**Background**

Our machining centres take drills, reamers and end mills with 16 mm round shanks. Setters change these tools many times a shift, and finish and tool life suffer when a tool runs out of true. We need a hydraulic chuck tool holder with an HSK-A63 shank. It grips the tool by oil pressure, and one person works it with hand keys.

**Goals**

- Take DIN 6535 shanks, 16 h6 and 48 mm long, plain or with one Weldon flat.
- Hold 120 Nm without slip on any such shank, clean and dry.
- Run-out of a test pin at the bore mouth: at most 0.005 mm.
- Clamp with at most 12 Nm at the key. A setter's strong hand must not overload the holder.
- Adjust tool length by at least 8 mm with the tool in place.
- Pass coolant at 80 bar to the tool through a bore of at least 3.5 mm.

**Constraints**

- Spindle: ISO 12164-1, HSK-A63. Taper 48.010 mm at 6.3 mm behind the flange face, flange 63 x 26 mm, drawbar force 18 kN.
- Accessories: DIN 69895 coolant tube, M18 x 1; DIN 69873 data chip, 10 mm across.
- Tool changer: nothing outside 53 mm diameter between the flange and 42 mm ahead of the flange face, whether the tool is clamped or released.
- Projection ahead of the flange face: at most 100 mm. Mass: at most 1.4 kg.
- Side force at the front of the holder: 1.5 kN.
- Speed up to 20,000 rpm, balanced to G2.5.
- Working temperature 20 to 50 °C, in coolant and chips.
- Volume 2,000 a year. Production cost aim: €150 each.

The designer's answer:

**What the numbers ask for**

The sleeve must press hard enough for friction to carry 120 Nm at an 8 mm radius. At a friction of 0.15 that is 120 / (0.15 x 0.008) = 100 kN. An h6 shank can be 0.011 mm small, so part of the oil pressure only closes the gap. The oil also warms by 30 °C after clamping, in a closed volume. I set 1,100 bar at 20 °C and rate the parts for 1,400 bar, my estimate at 50 °C.

**Design decisions**

1. **A sleeve that is thick in the middle and thin at its ends.** The bore is 16.002 mm and the wall 1.2 mm, with a 0.6 mm hinge, 3 mm long, at each end.
   - An even 1.2 mm wall would be eight times as stiff in bending where it must flex, since stiffness goes with thickness cubed. An even 0.6 mm wall would bear about four times the bending stress over a Weldon flat, where I already expect 1,150 MPa at 1.2 mm.
   - With the smallest shank, 15.989 mm, in the widest bore, 16.007 mm, the radial gap is 0.009 mm. Closing it takes 0.009 x 210,000 x 1.2 / 8.6² = 31 MPa.
   - The pressure is then about 104 MPa. The 28.2 mm membrane presses with (104 − 31) x π x 18.4 x 28.2 = 119 kN, which holds 119 x 0.15 x 8 = 143 Nm.

2. **Brazed in, not sealed with rings.** A loose sleeve on O-rings would need its own location, and its seals would yield under pressure and use up piston stroke. Brazing fixes and seals it at once.
   - The sleeve's lands are 19.37 mm in a 19.4 mm seat, a gap of 0.015 mm a side, opening to 0.05 mm at the limits.
   - At each end of the oil chamber a square gallery in the body is flush with the sleeve's shoulder. The braze therefore ends in a flat wall, not in a notch that oil could peel open.

3. **H13 for body and sleeve, to save a furnace run.** Case-hardening steel would need carburising as a separate cycle, and carbon would go right through a 0.6 mm hinge. H13 hardens at 1,040 °C, where the nickel filler also flows, so one vacuum cycle does both jobs. This serves the €150 aim.

4. **An 8 mm piston.** Thrust at 1,100 bar is 110 x 50.3 = 5.5 kN. At a friction of 0.15 the M10 x 1 screw needs 5.4 Nm in its thread and 1.1 Nm on the piston's 4 mm pad, so 6.5 Nm. A 10 mm piston under an M12 x 1 screw would need nearly 12 Nm before it is tightened at all, which leaves nothing of the limit.

5. **A fixed stop sets the pressure, not the hand.** Without one, 12 Nm at the key would raise about 1,100 x 12 / 6.5 = 2,000 bar. After 3.5 turns the screw's cone lands on the cylinder's lead-in cone.
   - The stroke displaces 3.5 x 50.3 = 176 mm³.
   - About 2,500 x 110 / 2,200 = 125 mm³ of this compresses the 2.5 ml of oil. The rest moves the sleeve, nose and seal.

6. **The screw lies across the holder, off the axis.** Screw, piston and seal are 14.5 + 8 + 4.5 = 27 mm long and need 3.5 mm of stroke besides. Aimed at the axis, they don't fit in the changer's 26.5 mm radius. With the cylinder 11.5 mm off the axis, the 50 mm collar gives a chord of 44 mm.

7. **The length stop runs past the cylinder, not in front of it.** The stop needs 19 mm of guide bore and thread. Placed ahead of the cylinder, which ends 37 mm from the face, it would put the tool's seat at 56 mm and the front at 105 mm, over the 100 mm limit. Running the stop through the middle, with the cylinder to one side, brings the projection to 90 mm. The least wall between guide bore and cylinder is 2.5 mm, and it lies behind the seal, clear of the oil.

8. **A slim nose.** Carrying the 50 mm collar forward to the front would add about 0.32 kg and bring the mass to 1.5 kg. The nose is 38 mm and tapers to 35 mm. Its wall is weakest at the front gallery, 23.5 mm inside and about 35.4 mm outside. At 1,400 bar the hoop stress there is 140 x (17.7² + 11.75²) / (17.7² − 11.75²) = 360 MPa.

9. **An unbroken flange face.** The side force gives 1.5 kN x 90 mm = 135 Nm. With 18 kN on a ring of 23.7 to 31 mm radius, the face starts to open at about 18 x 12.3 = 221 Nm, less what the taper takes. The flange's slots and notch therefore start 4 mm or more ahead of the face.

10. **Balance by two drilled holes.** The side screw, cylinder and unequal drive slots are all off-centre. Two 7 mm holes, one in the flange and one in the collar, bring the filled and clamped chuck close, and a final trim does the rest.

11. **Bought closures.** A 4.5 mm bearing ball under an ISO 4028 M6 x 10 set screw shuts the fill port, and an 8 x 1 O-ring gives the length stop its drag. A special valve would cost more and seal no better than a ball on a lapped cone.

**Making 2,000 a year**

- **Body:** turned from H13 bar, milled and drilled soft. The 2 mm oil duct is eroded by a rod that enters through the open sleeve seat. Taper, face and shoulder are ground after hardening. The cylinder is honed, with an 8.4 mm sump for the hone to run out into.
- **Sleeve:** turned from H13, with a groove in each land for a ring of filler wire. The bore is ground last, from the finished taper and face.
- **Clamping screw and length stop:** 42CrMo4, turned, threaded, broached, hardened and blackened.
- **Piston:** 100Cr6, turned, hardened and ground on a plain skirt.
- **Piston seal:** hard polyurethane, compression moulded and parted at its back face.

**From furnace to filled chuck**

1. Put filler rings in the sleeve's grooves and the sleeve in the body from the front. Braze and harden together, then temper.
2. Leak test, grind, hone, lap the ball seat and wash.
3. Snap the seal on the piston and push both into the cylinder.
4. Run the clamping screw to its stop, then back 3.5 turns. This sets the pressure.
5. Fill with oil under vacuum at 20 °C, then press in more until the piston is back against the screw. Drop in the ball, tighten the fill screw with thread lock and fill its socket with resin.
6. Fit the O-ring to the length stop and screw it in from the spindle end.
7. Clamp on a test pin, check grip and run-out, and balance in that state.

**Check against the brief**

- **Spindle, coolant tube and chip:** met; the taper is 48.010 mm at 6.3 mm behind the face, the flange 63 x 26 mm, the tube's thread M18 x 1 and the chip's pocket 10 mm across.
- **Shanks:** plain ones met; the seat is up to 49 mm deep. Weldon shanks missed: at 50 °C I expect the sleeve's skin to just reach yield, about 1,500 MPa, at the flat's edge. A crack there would lose the oil and let go of a turning tool, so before anyone cuts with the chuck, the sleeve's wall and hinges must be recalculated to stay clear of yield at 50 °C. A thicker wall costs grip, of which only 143 − 120 = 23 Nm is in hand. The model doesn't have the recalculated sleeve yet, and that sleeve is then to be tested on a Weldon shank.
- **120 Nm:** to be tested; 143 Nm calculated for the loosest plain shank. A flat takes away some contact.
- **Run-out 0.005 mm:** to be tested on a pin; the bore is held to 0.003 mm.
- **12 Nm key torque:** met by calculation, 6.5 Nm to the stop at 20 °C, 6.5 x 1,400 / 1,100 = 8.3 Nm at 50 °C, and about 10 Nm to tighten against it. A stronger hand can't raise the oil pressure past the stop; what the screw and its cone then bear is to be tested.
- **Length adjustment:** met with the tool in place, by a 4 mm key from the spindle end: 10 mm, or 9 mm for a tool that is wider than its 48 mm long shank.
- **Coolant:** bore met, 4.1 mm at its narrowest. Running at 80 bar is to be tested.
- **53 mm envelope:** met clamped, inside the 50 mm collar, but met released only if the screw is backed out no further than it needs, with its corner at 50.2 mm at 20 °C and, after the extra turn, at about 52 mm at 50 °C. The screw is 14.5 mm long for this: at 16 mm, its corner would stand at about 54 mm when released hot. The screw isn't captive, so nothing but the setter's care keeps it from being turned out further; from the hot position, about two-thirds of a turn more would reach 53 mm. This stays open: the holder needs a retainer that stops the screw short of that, and the model has none yet.
- **Projection and mass:** met, 90 mm and 1.2 kg.
- **Side force:** to be tested. By calculation the flange face stays shut, but the sleeve and its brazes carry the force too.
- **G2.5 at 20,000 rpm:** to be tested. The limit is 2.5 / 2,094 x 1,200 = 1.4 g mm; I balance to the tighter limit for 25,000 rpm. The two holes may still leave a small couple.
- **20 to 50 °C:** missed with Weldon shanks, as above; to be tested with plain ones. With the loosest shank, set only 39 mm deep, I expect up to 1,360 MPa at a hinge root when hot, close to yield. The recalculated hinges must bring this down and also withstand the fatigue of many clampings a shift.
- **Coolant and chips:** not shown. Nothing seals the clamping screw's thread or covers its socket, so whether the screw stays free and the polyurethane seal lasts must be tested before release.
- **€150:** not costed. The single furnace run and the bought closures serve it, but only quotes can show it.
- **2,000 a year:** not shown; cycle times and furnace loads are still to be worked out.

Two rules go with the design. The bore is never clamped empty, as nothing then supports the sleeve. A chuck released hot needs about one more turn, because the warm oil takes more room.

design.py (build123d, millimetres) builds the pieces and their assembly, and ends with product, the parts list, where each made piece names the folder of its shop programs. Its other words: bodies: what moves as one, the first standing still; joins: how the copies of a body hold; joints: a tree, each at 0 in the pose drawn; holds_by: the pair that keeps a setting, or hand, or load; stops: copies that meet at the end of a range; followers: pushed along until they touch; order: each copy with the way it comes from, and how far; show: about six seconds of the product at work; stands: false if it is held, hung or bolted down; mounted: what a wall, door or bench holds; comes_out: pulls right out; part_of: the larger machine; yearly: how many are made in a year; spec: the ratings, loads, sizes and flows of such a product; fills: oil, gas, sand, potting or vacuum in a vessel, not drawn; tolerances: datums, sizes and fits that matter, by piece.

FILE: design.py
"""Hydraulic expansion chuck: HSK-A63 shank, 16 mm bore, 90 mm projection.

Three and a half turns of the side screw drive an 8 mm piston to a fixed stop. The 176 mm3 that it sweeps raise
1,100 bar round a thin brazed sleeve (1,400 bar at 50 C). At a friction of 0.15 the sleeve then holds a shank
with about 190 Nm, or 143 Nm at the loosest fit.
"""
from math import cos, radians, sin, tan

from build123d import *


# The body's z runs from the flange face toward the tool. Bearings are angles about z, from the narrow flange slot.
# Shank and flange: ISO 12164-1, HSK-A63
TAPER_D, TAPER_GAUGE, TAPER_RATIO, TAPER_L, TAPER_EDGE = 48.01, -6.3, 9.98, 32, 1
RELIEF_D, RELIEF_L = 47.4, 2.5  # wheel relief at the flange face
FLANGE_D, FLANGE_L = 63, 26
VEE_Z, VEE_ANGLE, VEE_ROOT_D, VEE_ROOT_W, VEE_PIN_D, VEE_OVER_PINS = 18, 30, 55, 3.75, 7, 72.3
DRIVE_W, DRIVE_FLOOR_R, DRIVE_CORNER_X, DRIVE_CORNER_R, DRIVE_FLARE = 12.54, 1.5, 21.7, 3, 15
DRIVE_SLOTS = {0: 6, 180: 10}  # bearing: depth
FLANGE_SLOTS = {0: 16, 180: 18}  # bearing: width
SLOT_FLOOR, SLOT_TIP = 26.5, 5
NOTCH_AT, NOTCH_TIP, NOTCH_END_R, NOTCH_FLOOR_R = 20, 4, 8, 1
CROSS_D, CROSS_Z, CROSS_SINK_D = 7.5, -9, 9
BALANCE_D, BALANCE_DEPTH, BALANCE_BEARING, POCKET_Z = 7, 2.5, 61.5, 7
COUNTER_DEPTH, COUNTER_BEARING, COUNTER_Z = 5.1, 182, 34  # a second balancing hole, for the filled chuck with its screw home
CHIP_D, CHIP_DEPTH, CHIP_BEARING = 10, 5, 270  # pocket for a DIN 69873 data chip
CAVITY_D, CAVITY_FLOOR, CAVITY_CORNER, UNDERCUT_D, UNDERCUT_R = 34, 10, 1.5, 40, 8  # room for the spindle's gripper
SHOULDER_D, SHOULDER_Z, SHOULDER_ANGLE = 37, -18.13, 30  # clamping shoulder
TUBE_THREAD, TUBE_FLOOR, TUBE_RELIEF_D, TUBE_RELIEF_W = 18, 22, 19.2, 3.5  # M18 x 1 for a DIN 69895 coolant tube

# Collar and nose
PROJECTION, LAND_D, LAND_H = 90, 24.5, 0.3
COLLAR_D, COLLAR_END, CONE_ANGLE, COLLAR_BLEND = 50, 41, 30, 0.8
NOSE_D, NOSE_TAPER_Z, NOSE_TIP_D, NOSE_CHAMFER = 38, 63, 35, 1.8
RING_Z, RING_R, RING_DEPTH = (53, 59), 1.5, 0.4
EDGE, RIM, SEAM = 0.5, 0.3, 0.2  # chamfers
CORNER, BLEND = 0.5, 1  # radii of inside corners, against cracks in the quench

# Expansion sleeve and its seat; the bore takes DIN 6535 shanks of 16 h6, 39 to 49 deep
BORE_D, SLEEVE_FLANGE_D = 16, 28.5
BORE_PLAY = 0.002  # the least by which the ground bore is wider than any shank
SLEEVE_L, SLEEVE_FLANGE_L, SEAT_D, BRAZE_GAP = 46, 2, 19.4, 0.015
FRONT_LAND, REAR_LAND, MEMBRANE_D, HINGE_D, HINGE_L, HINGE_RAMP = 2.5, 5, 18.4, 17.2, 3, 1  # the membrane bridges a Weldon flat
FILLER_W, FILLER_DEPTH, FILLER_AT = 1, 0.7, 1.5  # a groove in each land for a ring of 0.6 filler wire
WIPE_FROM, WIPE_LEAD, WIPE_TURNS, WIPE_W, WIPE_DEPTH, WIPE_ANGLE = -13, 5, 4, 0.4, 0.1, 120  # helical groove for oil film and dirt
WIPE_RING_W, WIPE_RING_DEPTH = 0.7, 0.15  # ring grooves at the ends of the helix
WELL_D, WELL_FLOOR = 17, 41  # room behind the sleeve
GALLERY_D, GALLERY_W, GALLERY_RAMP = 23.5, 2, 1  # a ring groove at each end of the oil chamber
DUCT_D, DUCT_ANGLE, DUCT_BEARING, DUCT_L = 2, 20, -51, 15  # eroded from the rear gallery to the cylinder's sump

PITCH, THREAD_CHAMFER, TAP_LEAD = 1, 0.7, 3  # all threads; a tap runs TAP_LEAD past the last full turn
POINT_ANGLE = 31  # the slope that a 118 degree drill leaves

# Pressure unit; it lies along y, and its heights are y
UNIT_X, UNIT_Z, MOUTH_D, MOUTH_FLOOR = 11.5, 33, 12, 17
SCREW_D, SCREW_TOP, SCREW_HEX = 10, 19.5, 5.05  # M10 x 1, backed out just to release, inside the changer's 53 mm even at 50 C; for a 5 mm ISO 2936 key
SCREW_L, SOCKET_DEPTH, PILOT_D, PILOT_DEPTH, DOG_D, DOG_L, STROKE = 14.5, 5, 5.1, 6, 8.7, 6, 3.5
CYLINDER_D, CYLINDER_END, SUMP_D, SUMP_END, SUMP_DRILL_D = 8, -11, 8.4, -15, 7.6  # the sump lets the hone run out
LEAD_IN_ANGLE, DOG_FACE_D = 30, 7.7  # the cone that leads the seal into the cylinder is also the screw's stop
PISTON_D, PISTON_L, PAD_D, PAD_H = 7.97, 8, 4, 0.5
SWELL = 1.1  # how much further out oil at 50 C pushes the piston
STUD_D, STUD_L, STUD_HEAD_L, STUD_NECK_D, STUD_NECK_L = 4.4, 2.6, 0.8, 3.4, 0.9
SEAL_D, SEAL_L, BEAD_D, BEAD_R = 7.8, 4.5, 8.6, 1  # polyurethane of 95 Shore A

# Fill port; it lies along x, and its heights are -x
FILL_Y, FILL_D, FILL_END, FILL_MOUTH_D, FILL_MOUTH_FLOOR = -13, 3.3, -7.6, 8, 18
BALL_D, BALL_AT, BALL_SEAT_ANGLE = 4.5, 5.5, 30  # the ball lies on a lapped cone
PLUG_D, PLUG_L, PLUG_HEX, PLUG_DOG_D, PLUG_DOG_L = 6, 10, 3, 4, 3  # ISO 4028 M6 x 10

# Length stop: M8 x 1, for a 4 mm ISO 2936 key from either end; its collar runs in a guide bore, whose floor ends the travel
STOP_D, STOP_TRAVEL, STOP_NECK_D, STOP_NECK_L, STOP_HEX, STOP_BORE_D = 8, 10, 6.6, 1.5, 4.05, 4.1
GUIDE_D, STOP_COLLAR_D, STOP_COLLAR_L = 10, 9.8, 3
O_RING_D, O_RING_CORD, O_GROOVE_D, O_GROOVE_W = 8, 1, 8.4, 1.5  # ISO 3601 O-ring 8 x 1, squeezed by a fifth

RUNOUT, RPM, BALANCE_GRADE = 0.003, 25000, 2.5  # of the bore to taper and face; top speed; G of ISO 21940-11

ROLL = 40

POINT = tan(radians(POINT_ANGLE))
LEAD_IN = 1 / tan(radians(LEAD_IN_ANGLE))
NOSE_END = PROJECTION - LAND_H
SLEEVE_END = PROJECTION - SLEEVE_L
CHAMBER_END = SLEEVE_END + REAR_LAND
SEAT_MOUTH = NOSE_END - SLEEVE_FLANGE_L
CHAMBER_FRONT = SEAT_MOUTH - FRONT_LAND
PISTON_TOP = SCREW_TOP - SCREW_L
SHOULDER_APEX = PISTON_TOP - STROKE - DOG_FACE_D / 2 * LEAD_IN
THREAD_END = PISTON_TOP - STROKE + DOG_L - TAP_LEAD
BALL_SEAT = 1 / tan(radians(BALL_SEAT_ANGLE))
BALL_APEX = BALL_AT - BALL_D / 2 / sin(radians(BALL_SEAT_ANGLE))
PLUG_TOP = BALL_AT + BALL_D / 2 + PLUG_L
PLUG_THREAD_END = PLUG_TOP - PLUG_L + PLUG_DOG_L - TAP_LEAD
STOP_AT = TUBE_FLOOR + STOP_COLLAR_L
GUIDE_END = STOP_AT + STOP_TRAVEL
STOP_L = WELL_FLOOR - STOP_AT


def radial(bearing, r, z):
    """A frame r from the axis whose z points outward and whose y points toward the tool."""
    return Rot(0, 0, bearing) * Plane.YZ.offset(r).location * Pos(0, z)


BALANCE_HOLES = [(radial(BALANCE_BEARING, FLANGE_D / 2, POCKET_Z), BALANCE_DEPTH), (radial(COUNTER_BEARING, COLLAR_D / 2, COUNTER_Z), COUNTER_DEPTH)]
CHIP = radial(CHIP_BEARING, FLANGE_D / 2, POCKET_Z)
UNIT = Pos(UNIT_X, 0) * radial(90, 0, UNIT_Z)
FILL = Pos(0, FILL_Y) * radial(180, 0, UNIT_Z)
DUCT = Rot(0, 0, DUCT_BEARING) * Pos(GALLERY_D / 2, 0, CHAMBER_END) * Rot(0, -DUCT_ANGLE, 0)


def section(points, plane=Plane.XZ):
    """The sketch inside points (u, v), or (u, v, radius) where the corner is round."""
    with BuildSketch(plane) as outline:
        Polygon(*[p[:2] for p in points], align=None)
        for u, v, radius in (p for p in points if len(p) == 3):
            fillet(outline.vertices().sort_by_distance((u, v, 0))[0], radius)
    return outline.sketch


def taper_r(z):
    return (TAPER_D + (z - TAPER_GAUGE) / TAPER_RATIO) / 2


def shank_profile(stock=0):
    """Taper, wheel relief and flange face, from the small end; stock is left for grinding."""
    return [(taper_r(-TAPER_L) + stock, -TAPER_L, TAPER_EDGE), (taper_r(-RELIEF_L) + stock, -RELIEF_L),
            (RELIEF_D / 2, -RELIEF_L / 2, BLEND), (RELIEF_D / 2, -stock, CORNER),
            (FLANGE_D / 2 - EDGE - stock, -stock), (FLANGE_D / 2, EDGE)]


def vee_profile():
    """The gripper groove, whose flanks touch the gauge pins."""
    slope = tan(radians(VEE_ANGLE))
    apex = (VEE_OVER_PINS - VEE_PIN_D) / 2 - VEE_PIN_D / 2 / sin(radians(VEE_ANGLE))
    flank = [(FLANGE_D / 2, (FLANGE_D / 2 - apex) * slope), (apex + VEE_ROOT_W / 2 / slope, VEE_ROOT_W / 2),
             (VEE_ROOT_D / 2, VEE_ROOT_W / 2, CORNER)]
    return [(r, VEE_Z + side * half, *corner) for side in (-1, 1) for r, half, *corner in flank[::-side]]


def nose_profile():
    """Nose, cone, collar and the flange's front, from the tool end."""
    root = COLLAR_END + (COLLAR_D - NOSE_D) / 2 * tan(radians(CONE_ANGLE))
    return [(NOSE_TIP_D / 2 - NOSE_CHAMFER, NOSE_END), (NOSE_TIP_D / 2, NOSE_END - NOSE_CHAMFER), (NOSE_D / 2, NOSE_TAPER_Z),
            (NOSE_D / 2, root, CORNER), (COLLAR_D / 2, COLLAR_END, COLLAR_BLEND), (COLLAR_D / 2, FLANGE_L, COLLAR_BLEND),
            (FLANGE_D / 2 - RIM, FLANGE_L), (FLANGE_D / 2, FLANGE_L - RIM)]


def undercut_profile(stock=0):
    """Clamping shoulder, undercut, and the rounded run back to the bore; stock is left on the shoulder for grinding."""
    inner, outer = (SHOULDER_Z + stock + (d - SHOULDER_D) / 2 * tan(radians(SHOULDER_ANGLE)) for d in (CAVITY_D, UNDERCUT_D))
    return [(CAVITY_D / 2, inner), (UNDERCUT_D / 2, outer, BLEND), (UNDERCUT_D / 2, -UNDERCUT_R / 2, UNDERCUT_R), (CAVITY_D / 2, 0)]


def cavity_profile(undercut=()):
    """The hollow of the taper, from its mouth to the coolant tube's thread."""
    return [(CAVITY_D / 2 + TAPER_EDGE, -TAPER_L), (CAVITY_D / 2, TAPER_EDGE - TAPER_L), *undercut,
            (CAVITY_D / 2, CAVITY_FLOOR, CAVITY_CORNER), (TUBE_THREAD / 2 + RIM, CAVITY_FLOOR), (TUBE_THREAD / 2, CAVITY_FLOOR + RIM)]


def tube_relief_profile(bore=TUBE_THREAD):
    start = TUBE_FLOOR - TUBE_RELIEF_W
    return [(bore / 2, start), (TUBE_RELIEF_D / 2, start, CORNER), (TUBE_RELIEF_D / 2, TUBE_FLOOR, CORNER), (bore / 2, TUBE_FLOOR)]


def guide_profile():
    """The bore in which the length stop's collar runs, with a lead-in for its O-ring."""
    return [(GUIDE_D / 2 + RIM, TUBE_FLOOR), (GUIDE_D / 2, TUBE_FLOOR + RIM * LEAD_IN), (GUIDE_D / 2, GUIDE_END)]


def gallery_profiles():
    """Front and rear gallery. Each has a square flank, flush with the sleeve's shoulder, so that the braze ends
    in a flat wall and not in a notch that the oil would peel open. The duct opens into the rear one opposite its ramp."""
    seat, root = SEAT_D / 2, GALLERY_D / 2
    front, rear = CHAMBER_FRONT - GALLERY_W, CHAMBER_END + GALLERY_W
    return ([(seat, CHAMBER_FRONT), (root, CHAMBER_FRONT, CORNER), (root, front, CORNER), (seat, front)],
            [(seat, rear + GALLERY_RAMP), (root, rear, CORNER), (root, CHAMBER_END, CORNER), (seat, CHAMBER_END)])


def seat_profile(front_gallery=(), rear_gallery=()):
    """The sleeve's seat, from the nose's face to the floor of the well."""
    return [(SLEEVE_FLANGE_D / 2 + SEAM, NOSE_END), (SLEEVE_FLANGE_D / 2, NOSE_END - SEAM), (SLEEVE_FLANGE_D / 2, SEAT_MOUTH, CORNER),
            (SEAT_D / 2 + EDGE, SEAT_MOUTH), (SEAT_D / 2, SEAT_MOUTH - EDGE), *front_gallery, *rear_gallery,
            (SEAT_D / 2, SLEEVE_END - EDGE, CORNER), (WELL_D / 2, SLEEVE_END - EDGE), (WELL_D / 2, WELL_FLOOR, CORNER),
            (BORE_D / 2 - EDGE, WELL_FLOOR)]


def cylinder_profile():
    """Mouth, thread, lead-in cone, honed cylinder and sump."""
    core = (SCREW_D - PITCH) / 2
    return [(0, FLANGE_D / 2), (MOUTH_D / 2, FLANGE_D / 2), (MOUTH_D / 2, MOUTH_FLOOR, CORNER), (SCREW_D / 2, MOUTH_FLOOR),
            (SCREW_D / 2, THREAD_END), (core, THREAD_END), (core, SHOULDER_APEX + core * LEAD_IN),
            (CYLINDER_D / 2, SHOULDER_APEX + CYLINDER_D / 2 * LEAD_IN), (CYLINDER_D / 2, CYLINDER_END), (SUMP_D / 2, CYLINDER_END),
            (SUMP_D / 2, SUMP_END), (SUMP_DRILL_D / 2, SUMP_END), (0, SUMP_END - SUMP_DRILL_D / 2 * POINT)]


def ball_seat_profile():
    return [(r, BALL_APEX + r * BALL_SEAT) for r in ((PLUG_D - PITCH) / 2, FILL_D / 2)]


def fill_profile():
    """Spot face, thread, ball seat and the bore that leads to the sump."""
    return [(0, COLLAR_D / 2), (FILL_MOUTH_D / 2, COLLAR_D / 2), (FILL_MOUTH_D / 2, FILL_MOUTH_FLOOR, CORNER),
            (PLUG_D / 2, FILL_MOUTH_FLOOR), (PLUG_D / 2, PLUG_THREAD_END), ((PLUG_D - PITCH) / 2, PLUG_THREAD_END),
            *ball_seat_profile(), (FILL_D / 2, FILL_END), (0, FILL_END)]


def balance_profile(depth):
    r = BALANCE_D / 2
    return [(0, 0), (r + EDGE, 0), (r, -EDGE), (r, -depth), (0, -depth - r * POINT)]


def chip_profile():
    return [(0, 0), (CHIP_D / 2, 0), (CHIP_D / 2, -CHIP_DEPTH, RIM), (0, -CHIP_DEPTH)]


def drive_slot():
    """The room of a drive slot, above its floor: two driving flanks with rounded outer corners."""
    flare, run = radians(DRIVE_FLARE), DRIVE_W / 2
    x, y = DRIVE_CORNER_X - run * sin(flare), DRIVE_W / 2 + run * cos(flare)
    side = [(CAVITY_D / 4, DRIVE_W / 2), (DRIVE_CORNER_X, DRIVE_W / 2, DRIVE_CORNER_R), (x, y), (FLANGE_D / 2, y)]
    with BuildPart() as room:
        extrude(section(side + [(u, -v, *corner) for u, v, *corner in side[::-1]], Plane.XY), amount=TAPER_L, dir=(0, 0, 1))
        fillet(room.edges().group_by(Axis.Z)[0], DRIVE_FLOOR_R)
    return room.part


def flange_slot(width, floor_radius):
    """The room of a slot, above its floor: a round end at the origin, running out of the flange along y."""
    with BuildPart() as room:
        with BuildSketch():
            SlotOverall(FLANGE_L + width / 2, width, rotation=90, align=(Align.MIN, Align.CENTER))
        extrude(amount=width / 2)
        fillet(room.edges().group_by(Axis.Z)[0], floor_radius)
    return room.part


def on_flange_rim(edge):
    """Whether an edge lies in the flange's outside and isn't one of its circles."""
    radii = [Vector(point.X, point.Y).length for point in edge.positions((0, 0.5, 1))]
    return min(radii) > FLANGE_D / 2 - 0.01 and edge.bounding_box().size.Z > RIM


def make_body():
    outside = shank_profile() + vee_profile() + nose_profile()[::-1]
    stop_bore = guide_profile() + [(STOP_D / 2, GUIDE_END), (STOP_D / 2, WELL_FLOOR)]
    inside = cavity_profile(undercut_profile()) + tube_relief_profile() + stop_bore + seat_profile(*gallery_profiles())[::-1]
    balance_holes = [(frame, balance_profile(depth)) for frame, depth in BALANCE_HOLES]
    with BuildPart() as body:
        revolve(section(outside + inside[::-1]), Axis.Z)
        with Locations(*[(0, 0, z) for z in RING_Z]):
            Torus(NOSE_D / 2 - RING_DEPTH + RING_R, RING_R, mode=Mode.SUBTRACT)
        for bearing, width in FLANGE_SLOTS.items():
            with Locations(radial(bearing, SLOT_FLOOR, SLOT_TIP)):
                add(flange_slot(width, CORNER), mode=Mode.SUBTRACT)
        chamfer(body.edges().filter_by(on_flange_rim), RIM)
        with Locations(radial(0, NOTCH_AT, NOTCH_TIP) * Pos(NOTCH_AT + NOTCH_END_R, 0)):
            add(flange_slot(2 * NOTCH_END_R, NOTCH_FLOOR_R), mode=Mode.SUBTRACT)
        for bearing, depth in DRIVE_SLOTS.items():
            with Locations(Pos(0, 0, depth - TAPER_L) * Rot(180, 0, bearing)):
                add(drive_slot(), mode=Mode.SUBTRACT)
            with Locations(radial(bearing, taper_r(CROSS_Z) + RIM, CROSS_Z)):
                CounterSinkHole(CROSS_D / 2, CROSS_SINK_D / 2, depth=CAVITY_D / 2, counter_sink_angle=90)
        for frame, hole in *balance_holes, (CHIP, chip_profile()), (UNIT, cylinder_profile()), (FILL, fill_profile()):
            revolve(frame * section(hole), Axis(frame), mode=Mode.SUBTRACT)
        with Locations(DUCT):
            Cylinder(DUCT_D / 2, 2 * DUCT_L, mode=Mode.SUBTRACT)
    return body.part


def chamber_profile():
    """From the rear land's shoulder to the front land's: the membrane between two thin hinges."""
    hinge = [(SEAT_D / 2 - BRAZE_GAP, 0), (HINGE_D / 2, 0, CORNER), (HINGE_D / 2, HINGE_L, BLEND), (MEMBRANE_D / 2, HINGE_L + HINGE_RAMP)]
    return ([(r, CHAMBER_END - PROJECTION + z, *corner) for r, z, *corner in hinge]
            + [(r, CHAMBER_FRONT - PROJECTION - z, *corner) for r, z, *corner in hinge[::-1]])


def sleeve_profile(chamber=()):
    """From the rear end to the flange's rim: rear land, oil chamber, front land, flange."""
    land, flange, back = SEAT_D / 2 - BRAZE_GAP, SLEEVE_FLANGE_D / 2 - BRAZE_GAP, SEAT_MOUTH - PROJECTION
    return [(land - EDGE, -SLEEVE_L), (land, EDGE - SLEEVE_L), *chamber, (land, back), (flange - EDGE, back), (flange, back + EDGE)]


def filler_grooves():
    """Radius and z of the root of each round-bottomed groove; the front one also feeds the flange's back and rim."""
    return [(SEAT_D / 2 - FILLER_DEPTH, z) for z in (FILLER_AT - SLEEVE_L, SEAT_MOUTH - PROJECTION - FILLER_W / 2)]


def sleeve_face():
    """The front, from the raised land at z = 0 to the seam."""
    flange = SLEEVE_FLANGE_D / 2 - BRAZE_GAP
    return [(LAND_D / 2, 0), (LAND_D / 2, -LAND_H), (flange - SEAM, -LAND_H), (flange, -LAND_H - SEAM)]


def wipe_profile(z, width, depth):
    """A groove in the bore, with a floor of that width between shallow flanks."""
    r, flank = BORE_D / 2 + depth, EDGE * tan(radians(WIPE_ANGLE / 2))
    return [(r - EDGE, z - width / 2 - flank), (r, z - width / 2), (r, z + width / 2), (r - EDGE, z + width / 2 + flank)]


def make_expansion_sleeve():
    r = (BORE_D + BORE_PLAY) / 2
    bore = [(r + RIM, 0), (r, -RIM), (r, -SLEEVE_L)]
    with BuildPart() as turn:
        sweep(section(wipe_profile(0, WIPE_W, WIPE_DEPTH)), path=Edge.make_helix(WIPE_LEAD, WIPE_LEAD, r), is_frenet=True)
    with BuildPart() as sleeve:
        with BuildSketch(Plane.XZ):
            add(section(sleeve_profile(chamber_profile()) + sleeve_face()[::-1] + bore, Plane.XY))
            with Locations(*filler_grooves()):
                SlotOverall(2 * FILLER_W, FILLER_W, align=(Align.MIN, Align.CENTER), mode=Mode.SUBTRACT)
        revolve(axis=Axis.Z)
        for z in WIPE_FROM, WIPE_FROM - WIPE_TURNS * WIPE_LEAD:
            revolve(section(wipe_profile(z, WIPE_RING_W, WIPE_RING_DEPTH)), Axis.Z, mode=Mode.SUBTRACT)
        for n in range(1, WIPE_TURNS + 1):
            with Locations((0, 0, WIPE_FROM - n * WIPE_LEAD)):
                add(turn.part, rotation=(0, 0, 180), mode=Mode.SUBTRACT)
    return sleeve.part


def screw_profile():
    """From the dog point, whose cone lands on the cylinder's lead-in, to the socket end at z = 0."""
    neck = DOG_L - SCREW_L
    return [(DOG_FACE_D / 2, -SCREW_L), (DOG_D / 2, (DOG_D - DOG_FACE_D) / 2 * LEAD_IN - SCREW_L), (DOG_D / 2, neck),
            (SCREW_D / 2, neck + THREAD_CHAMFER), (SCREW_D / 2, -THREAD_CHAMFER), (SCREW_D / 2 - THREAD_CHAMFER, 0)]


def make_clamping_screw():
    r = PILOT_D / 2
    pilot = [(r + EDGE, 0), (r, -EDGE), (r, -PILOT_DEPTH), (0, -PILOT_DEPTH - r * POINT), (0, -SCREW_L)]
    with BuildPart() as screw:
        revolve(section(screw_profile() + pilot), Axis.Z)
        with BuildSketch():
            RegularPolygon(SCREW_HEX / 2, 6, major_radius=False)
        extrude(amount=-SOCKET_DEPTH, mode=Mode.SUBTRACT)
    return screw.part


def stud_profile():
    """The dovetail stud that carries the seal, from its tip to the piston's face at z = 0."""
    return [(STUD_D / 2, -STUD_L, CORNER), (STUD_D / 2, STUD_HEAD_L - STUD_L), (STUD_NECK_D / 2, -STUD_NECK_L), (STUD_NECK_D / 2, 0, CORNER)]


def skirt_profile(stock=0):
    """The piston's skirt, sharp behind the seal, and the small pad that the screw bears on; stock is left for grinding."""
    r, top = PISTON_D / 2, PISTON_L - PAD_H
    return [(r + stock, 0), (r + stock, top - RIM - stock), (r - RIM, top),
            (PAD_D / 2 + PAD_H, top), (PAD_D / 2, PISTON_L)]


def make_piston():
    with BuildPart() as piston:
        revolve(section([(0, -STUD_L)] + stud_profile() + skirt_profile() + [(0, PISTON_L)]), Axis.Z)
    return piston.part


def make_piston_seal():
    """Drawn free: the cylinder squeezes its bead by a seventh of the wall."""
    with BuildPart() as seal:
        revolve(section([(0, -STUD_L)] + stud_profile() + [(SEAL_D / 2, 0), (SEAL_D / 2, -SEAL_L, CORNER), (0, -SEAL_L)]), Axis.Z)
        with Locations((0, 0, -SEAL_L / 2)):
            Torus(BEAD_D / 2 - BEAD_R, BEAD_R)
    return seal.part


def stop_profile(groove=()):
    """From the tip, on which the tool stands, to the tail; the collar's front face is z = 0."""
    r, collar = STOP_D / 2, STOP_COLLAR_D / 2
    return [(r - THREAD_CHAMFER, STOP_L), (r, STOP_L - THREAD_CHAMFER), (r, STOP_NECK_L + THREAD_CHAMFER), (STOP_NECK_D / 2, STOP_NECK_L),
            (STOP_NECK_D / 2, 0, CORNER), (collar - SEAM, 0), (collar, -SEAM), *groove,
            (collar, SEAM - STOP_COLLAR_L), (collar - SEAM, -STOP_COLLAR_L)]


def make_length_stop():
    r, front, rear = STOP_BORE_D / 2, (O_GROOVE_W - STOP_COLLAR_L) / 2, (-O_GROOVE_W - STOP_COLLAR_L) / 2
    groove = [(STOP_COLLAR_D / 2, front), (O_GROOVE_D / 2, front), (O_GROOVE_D / 2, rear), (STOP_COLLAR_D / 2, rear)]
    coolant_hole = [(r + EDGE, -STOP_COLLAR_L), (r, EDGE - STOP_COLLAR_L), (r, STOP_L - EDGE), (r + EDGE, STOP_L)]
    with BuildPart() as stop:
        revolve(section(stop_profile(groove) + coolant_hole), Axis.Z)
        with BuildSketch():
            RegularPolygon(STOP_HEX / 2, 6, major_radius=False)
        extrude(amount=STOP_L, both=True, mode=Mode.SUBTRACT)
    return stop.part


def make_stop_o_ring():
    with BuildPart() as ring:
        Torus((O_RING_D + O_RING_CORD) / 2, O_RING_CORD / 2)
    return ring.part


def make_fill_ball():
    with BuildPart() as ball:
        Sphere(BALL_D / 2)
    return ball.part


def make_fill_screw():
    with BuildPart() as screw:
        Cylinder(PLUG_D / 2, PLUG_L - PLUG_DOG_L, align=(Align.CENTER, Align.CENTER, Align.MAX))
        chamfer(screw.edges().sort_by(Axis.Z)[0], THREAD_CHAMFER)
        Cylinder(PLUG_DOG_D / 2, PLUG_L, align=(Align.CENTER, Align.CENTER, Align.MAX))
        with BuildSketch():
            RegularPolygon(PLUG_HEX / 2, 6, major_radius=False)
        extrude(amount=-0.8 * PLUG_HEX, mode=Mode.SUBTRACT)
    return screw.part


POSE = Pos(0, 0, FLANGE_D / 2) * Rot(-ROLL, 0, 0) * Rot(0, 90, -90)


def at(z, frame=Location(), r=0):
    """A point of the product, given along the z of a frame in the body."""
    return list((POSE * frame * Pos(r, 0, z)).position)


def way(frame=Location(), sign=1):
    return list(Axis(POSE * frame).direction * sign)


def thread(d, start, end, male=False, frame=Location()):
    start, end = (list((frame * Pos(0, 0, z)).position) for z in (start, end))
    return {"male": male, "d": d, "pitch": PITCH, "from": start, "to": end}


if __name__ == "__main__":
    assembly = Compound(children=[
        POSE * make_body(),  # Body-1
        POSE * Pos(0, 0, PROJECTION) * make_expansion_sleeve(),  # Expansion sleeve-1
        POSE * UNIT * Pos(0, 0, SCREW_TOP) * make_clamping_screw(),  # Clamping screw-1
        POSE * UNIT * Pos(0, 0, PISTON_TOP - PISTON_L) * make_piston(),  # Piston-1
        POSE * UNIT * Pos(0, 0, PISTON_TOP - PISTON_L) * make_piston_seal(),  # Piston seal-1
        POSE * FILL * Pos(0, 0, BALL_AT) * make_fill_ball(),  # Fill ball-1
        POSE * FILL * Pos(0, 0, PLUG_TOP) * make_fill_screw(),  # Fill screw-1
        POSE * Pos(0, 0, STOP_AT) * make_length_stop(),  # Length stop-1
        POSE * Pos(0, 0, STOP_AT - STOP_COLLAR_L / 2) * make_stop_o_ring(),  # Stop O-ring-1
    ])

CLAMP_TURN, SCREW_OUT, SET_TURN, STOP_OUT = (
    360 * travel / PITCH for travel in (STROKE, PISTON_TOP - MOUTH_FLOOR, STOP_TRAVEL, GUIDE_END - WELL_FLOOR - PITCH))
FACE_POINT, TAPER_POINT = [0, (TAPER_D + FLANGE_D) / 4, 0], [0, TAPER_D / 2, TAPER_GAUGE]
REAR_LAND_POINT = [0, SEAT_D / 2 - BRAZE_GAP, CHAMBER_END - PROJECTION - 1]
LAND_LIMITS = [-0.033, 0]  # h8, gauged soft; in the H8 seat the braze gap is 0.015 to 0.05 a side
BALL_SEAT_POINT = [BALL_D / 2 * sin(radians(BALL_SEAT_ANGLE)) - BALL_AT, FILL_Y, UNIT_Z + BALL_D / 2 * cos(radians(BALL_SEAT_ANGLE))]
product = {
    "name": "Hydraulic expansion chuck HSK-A63, 16 mm",
    "yearly": 2000,
    "part_of": "machining centre spindle",
    "stands": False,
    "mounted": ["Body-1"],
    "pieces": {
        "Body": {"folder": "body", "material": "tool steel H13", "finish": "steel",
                 "threads": [thread(SCREW_D, MOUTH_FLOOR, THREAD_END, frame=UNIT),
                             thread(PLUG_D, FILL_MOUTH_FLOOR, PLUG_THREAD_END, frame=FILL),
                             thread(STOP_D, WELL_FLOOR, GUIDE_END),
                             thread(TUBE_THREAD, CAVITY_FLOOR, TUBE_FLOOR - TUBE_RELIEF_W)]},
        "Expansion sleeve": {"folder": "sleeve", "material": "tool steel H13", "finish": "steel"},
        "Clamping screw": {"folder": "clamping_screw", "material": "alloy steel 42CrMo4", "finish": "blackened steel",
                           "threads": [thread(SCREW_D, 0, DOG_L - SCREW_L, male=True)]},
        "Piston": {"folder": "piston", "material": "bearing steel 100Cr6", "finish": "steel"},
        "Piston seal": {"folder": "piston_seal", "material": "rubber PU", "finish": "black rubber"},
        "Fill ball": {"bought": "BALL 4.5"},
        "Fill screw": {"bought": "ISO4028 M6x10 dog point set screw", "finish": "blackened steel", "material": "steel", "grams": 1.6,
                       "threads": [thread(PLUG_D, 0, PLUG_DOG_L - PLUG_L, male=True)]},
        "Length stop": {"folder": "length_stop", "material": "alloy steel 42CrMo4", "finish": "blackened steel",
                        "threads": [thread(STOP_D, STOP_L, STOP_NECK_L, male=True)]},
        "Stop O-ring": {"bought": "ORING 8x1", "material": "rubber NBR"},
    },
    "bodies": {"holder": ["Body-1", "Expansion sleeve-1", "Fill ball-1", "Fill screw-1"], "screw": ["Clamping screw-1"],
               "piston": ["Piston-1", "Piston seal-1"], "stop": ["Length stop-1", "Stop O-ring-1"]},
    "joins": [["Expansion sleeve-1", "Body-1", "braze"],  # with Ni 620 (ISO 17672) at 1,040 C, in the vacuum furnace that hardens both
              ["Piston seal-1", "Piston-1", "snap"],
              ["Fill screw-1", "Body-1", "glue"]],  # thread lock
    "joints": [
        {"name": "clamp", "type": "screw", "on": "holder", "moves": "screw", "at": at(SCREW_TOP, UNIT), "axis": way(UNIT, -1),
         "pitch": PITCH, "range": [SCREW_OUT, CLAMP_TURN], "comes_out": True},
        {"name": "stroke", "type": "slide", "on": "holder", "moves": "piston", "at": at(PISTON_TOP, UNIT), "axis": way(UNIT, -1),
         "range": [-SWELL, STROKE]},
        {"name": "length", "type": "screw", "on": "holder", "moves": "stop", "at": at(WELL_FLOOR), "axis": way(),
         "pitch": PITCH, "range": [STOP_OUT, SET_TURN], "comes_out": True,  # backward only; the well's floor then carries the tool
         "holds_by": ["Stop O-ring-1", "Body-1"]},
    ],
    # The oil, not a spring, pushes the piston after the screw, and only until its pressure is gone
    "followers": [{"joint": "stroke", "between": ["Piston-1", "Clamping screw-1"], "toward": -1}],
    "stops": [{"joint": "clamp", "at": CLAMP_TURN, "between": ["Clamping screw-1", "Body-1"]},
              {"joint": "length", "at": SET_TURN, "between": ["Length stop-1", "Body-1"]}],
    "fills": [{"in": "Body-1", "of": "hydraulic oil", "litres": 0.0025},
              {"in": "Fill screw-1", "of": "potting", "litres": 0.00002}],  # resin in its socket, so that no key goes in
    "order": [
        {"group": "brazed body", "steps": [{"put": ["Body-1"]}, {"put": ["Expansion sleeve-1"], "from": way(), "travel": 50}]},
        {"put": ["@brazed body"]},
        {"group": "plunger", "steps": [{"put": ["Piston-1"]}, {"put": ["Piston seal-1"], "from": way(UNIT, -1), "travel": 5}]},
        {"put": ["@plunger"], "from": way(UNIT), "travel": 40},
        {"put": ["Clamping screw-1"], "from": way(UNIT), "travel": 25},  # to its stop, then back by STROKE: this sets the pressure
        {"put": ["Fill ball-1"], "from": way(FILL), "travel": 25},  # after the oil, which goes in under vacuum at 20 C
        {"put": ["Fill screw-1"], "from": way(FILL), "travel": 20},
        {"group": "length setter", "steps": [{"put": ["Length stop-1"]}, {"put": ["Stop O-ring-1"], "from": way(sign=-1), "travel": 5}]},
        {"put": ["@length setter"], "from": way(sign=-1), "travel": 75},
    ],  # last, the chuck is clamped on a test pin, checked for grip and run-out, and balanced
    "show": [{"move": {"length": SET_TURN}, "seconds": 1.5}, {"move": {"clamp": CLAMP_TURN}, "seconds": 2.5},
             {"move": {"clamp": 0}, "seconds": 2}],
    "tolerances": {
        # Datum A is the flange face and B the taper; the limits of shank and flange are those of ISO 12164-1
        "Body": {"general": "ISO 2768-mK", "datums": [FACE_POINT, TAPER_POINT], "features": [
            {"at": TAPER_POINT, "size": [-0.003, 0.003], "profile": 0.003, "ra": 0.4},
            {"at": FACE_POINT, "place": 0.01, "runout": 0.002, "ra": 0.4},
            {"at": [0, SHOULDER_D / 2, SHOULDER_Z], "place": 0.04, "ra": 0.8},
            *[{"at": [side * (CAVITY_D / 2 + 1), flank * DRIVE_W / 2, 3 - TAPER_L], "place": 0.02} for side in (-1, 1) for flank in (-1, 1)],
            {"at": [0, FLANGE_D / 2, POCKET_Z], "size": "h10"},
            {"at": [0, CAVITY_D / 2, CAVITY_FLOOR / 2], "size": "H10"},
            {"at": [0, FLANGE_D / 2 - 1, FLANGE_L], "place": 0.05},
            {"at": [0, CHIP_DEPTH / 2 - FLANGE_D / 2, POCKET_Z], "d": CHIP_D, "size": "H11"},
            {"at": [0, GUIDE_D / 2, STOP_AT], "size": "H8", "ra": 0.8},
            {"at": [0, SEAT_D / 2, CHAMBER_END - 1], "size": "H8", "position": 0.04, "ra": 0.8},
            {"at": [0, SEAT_D / 2, NOSE_TAPER_Z], "size": "H8"},
            {"at": [0, SEAT_D / 2, CHAMBER_FRONT + 1], "size": "H8", "position": 0.04, "ra": 0.8},
            {"at": [0, SLEEVE_FLANGE_D / 2, SEAT_MOUTH + 1], "size": "H8", "ra": 0.8},
            *[{"at": [0, SEAT_D / 2 + 1, z], "place": 0.03} for z in (CHAMBER_END, CHAMBER_FRONT, SEAT_MOUTH)],
            {"at": [UNIT_X, 0, UNIT_Z], "d": CYLINDER_D, "size": "H6", "ra": 0.2},
            {"at": BALL_SEAT_POINT, "place": 0.1, "ra": 0.2}]},
        # The bore is ground last, on the body's finished taper and face, and runs true to these
        "Expansion sleeve": {"general": "ISO 2768-mK", "datums": [[0, LAND_D / 2, SEAT_MOUTH - PROJECTION], REAR_LAND_POINT], "features": [
            {"at": [0, (BORE_D + BORE_PLAY) / 2, -FRONT_LAND], "size": [0, 0.005], "runout": RUNOUT, "runout_to": "Body A-B", "ra": 0.4},
            {"at": REAR_LAND_POINT, "size": LAND_LIMITS, "ra": 0.8},
            {"at": [0, SEAT_D / 2 - BRAZE_GAP, CHAMBER_FRONT - PROJECTION + 1], "size": LAND_LIMITS, "ra": 0.8},
            {"at": [0, SLEEVE_FLANGE_D / 2 - BRAZE_GAP, SEAT_MOUTH - PROJECTION + 1], "size": "h9", "ra": 0.8},
            {"at": [0, MEMBRANE_D / 2, -SLEEVE_L / 2], "size": "js9"},
            *[{"at": [0, HINGE_D / 2, z - PROJECTION], "size": "js9", "ra": 0.8} for z in (CHAMBER_END + 1, CHAMBER_FRONT - 1)],
            *[{"at": [0, SEAT_D / 2 - SEAM, z - PROJECTION], "place": 0.03} for z in (CHAMBER_END, CHAMBER_FRONT)]]},
        "Piston": {"general": "ISO 2768-mK", "features": [{"at": [0, PISTON_D / 2, PISTON_L / 2], "size": "h6", "ra": 0.4}]},
        "Length stop": {"general": "ISO 2768-mK", "features": [{"at": [0, STOP_COLLAR_D / 2, -EDGE], "size": "h9"},
                                                               {"at": [0, O_GROOVE_D / 2, -STOP_COLLAR_L / 2], "size": "h9"}]},
    },
    "spec": {
        "size": [TAPER_L + PROJECTION, FLANGE_D, FLANGE_D],
        "grams": 1200,
        "rpm": RPM,
        "runout": RUNOUT,
        "balance_grade": BALANCE_GRADE,
        "celsius": [20, 50],
        "mates": [["Body-1", "HSK-A63 holder"], ["Body-1", "M18x1"],
                  ["Expansion sleeve-1", "Weldon 16 holder"]],  # the bore takes 16 h6 shanks with or without that flat, and grips both by friction
        "work": [{"drive": "clamp", "by": "hand", "out": "stroke", "travel": STROKE, "newtons": 5500}],  # with a hex key
        "loads": [{"in": "Body-1", "bar": 1400},  # clamped at 20 C and run to 50 C
                  {"joint": "clamp", "newton_metres": 10},
                  {"on": "Expansion sleeve-1", "newtons": 2000, "way": [0, 0, -1], "at": at(PROJECTION)}],
        "flows": [{"of": "hydraulic oil", "bar": 1100, "in": at(CYLINDER_END, UNIT),
                   "out": at(NOSE_TAPER_Z, r=(SEAT_D + MEMBRANE_D) / 4), "bore": 0.4},
                  {"of": "coolant", "bar": 80, "in": at(CAVITY_FLOOR), "out": at(NOSE_END - SLEEVE_FLANGE_L), "bore": 4}],
    },
}
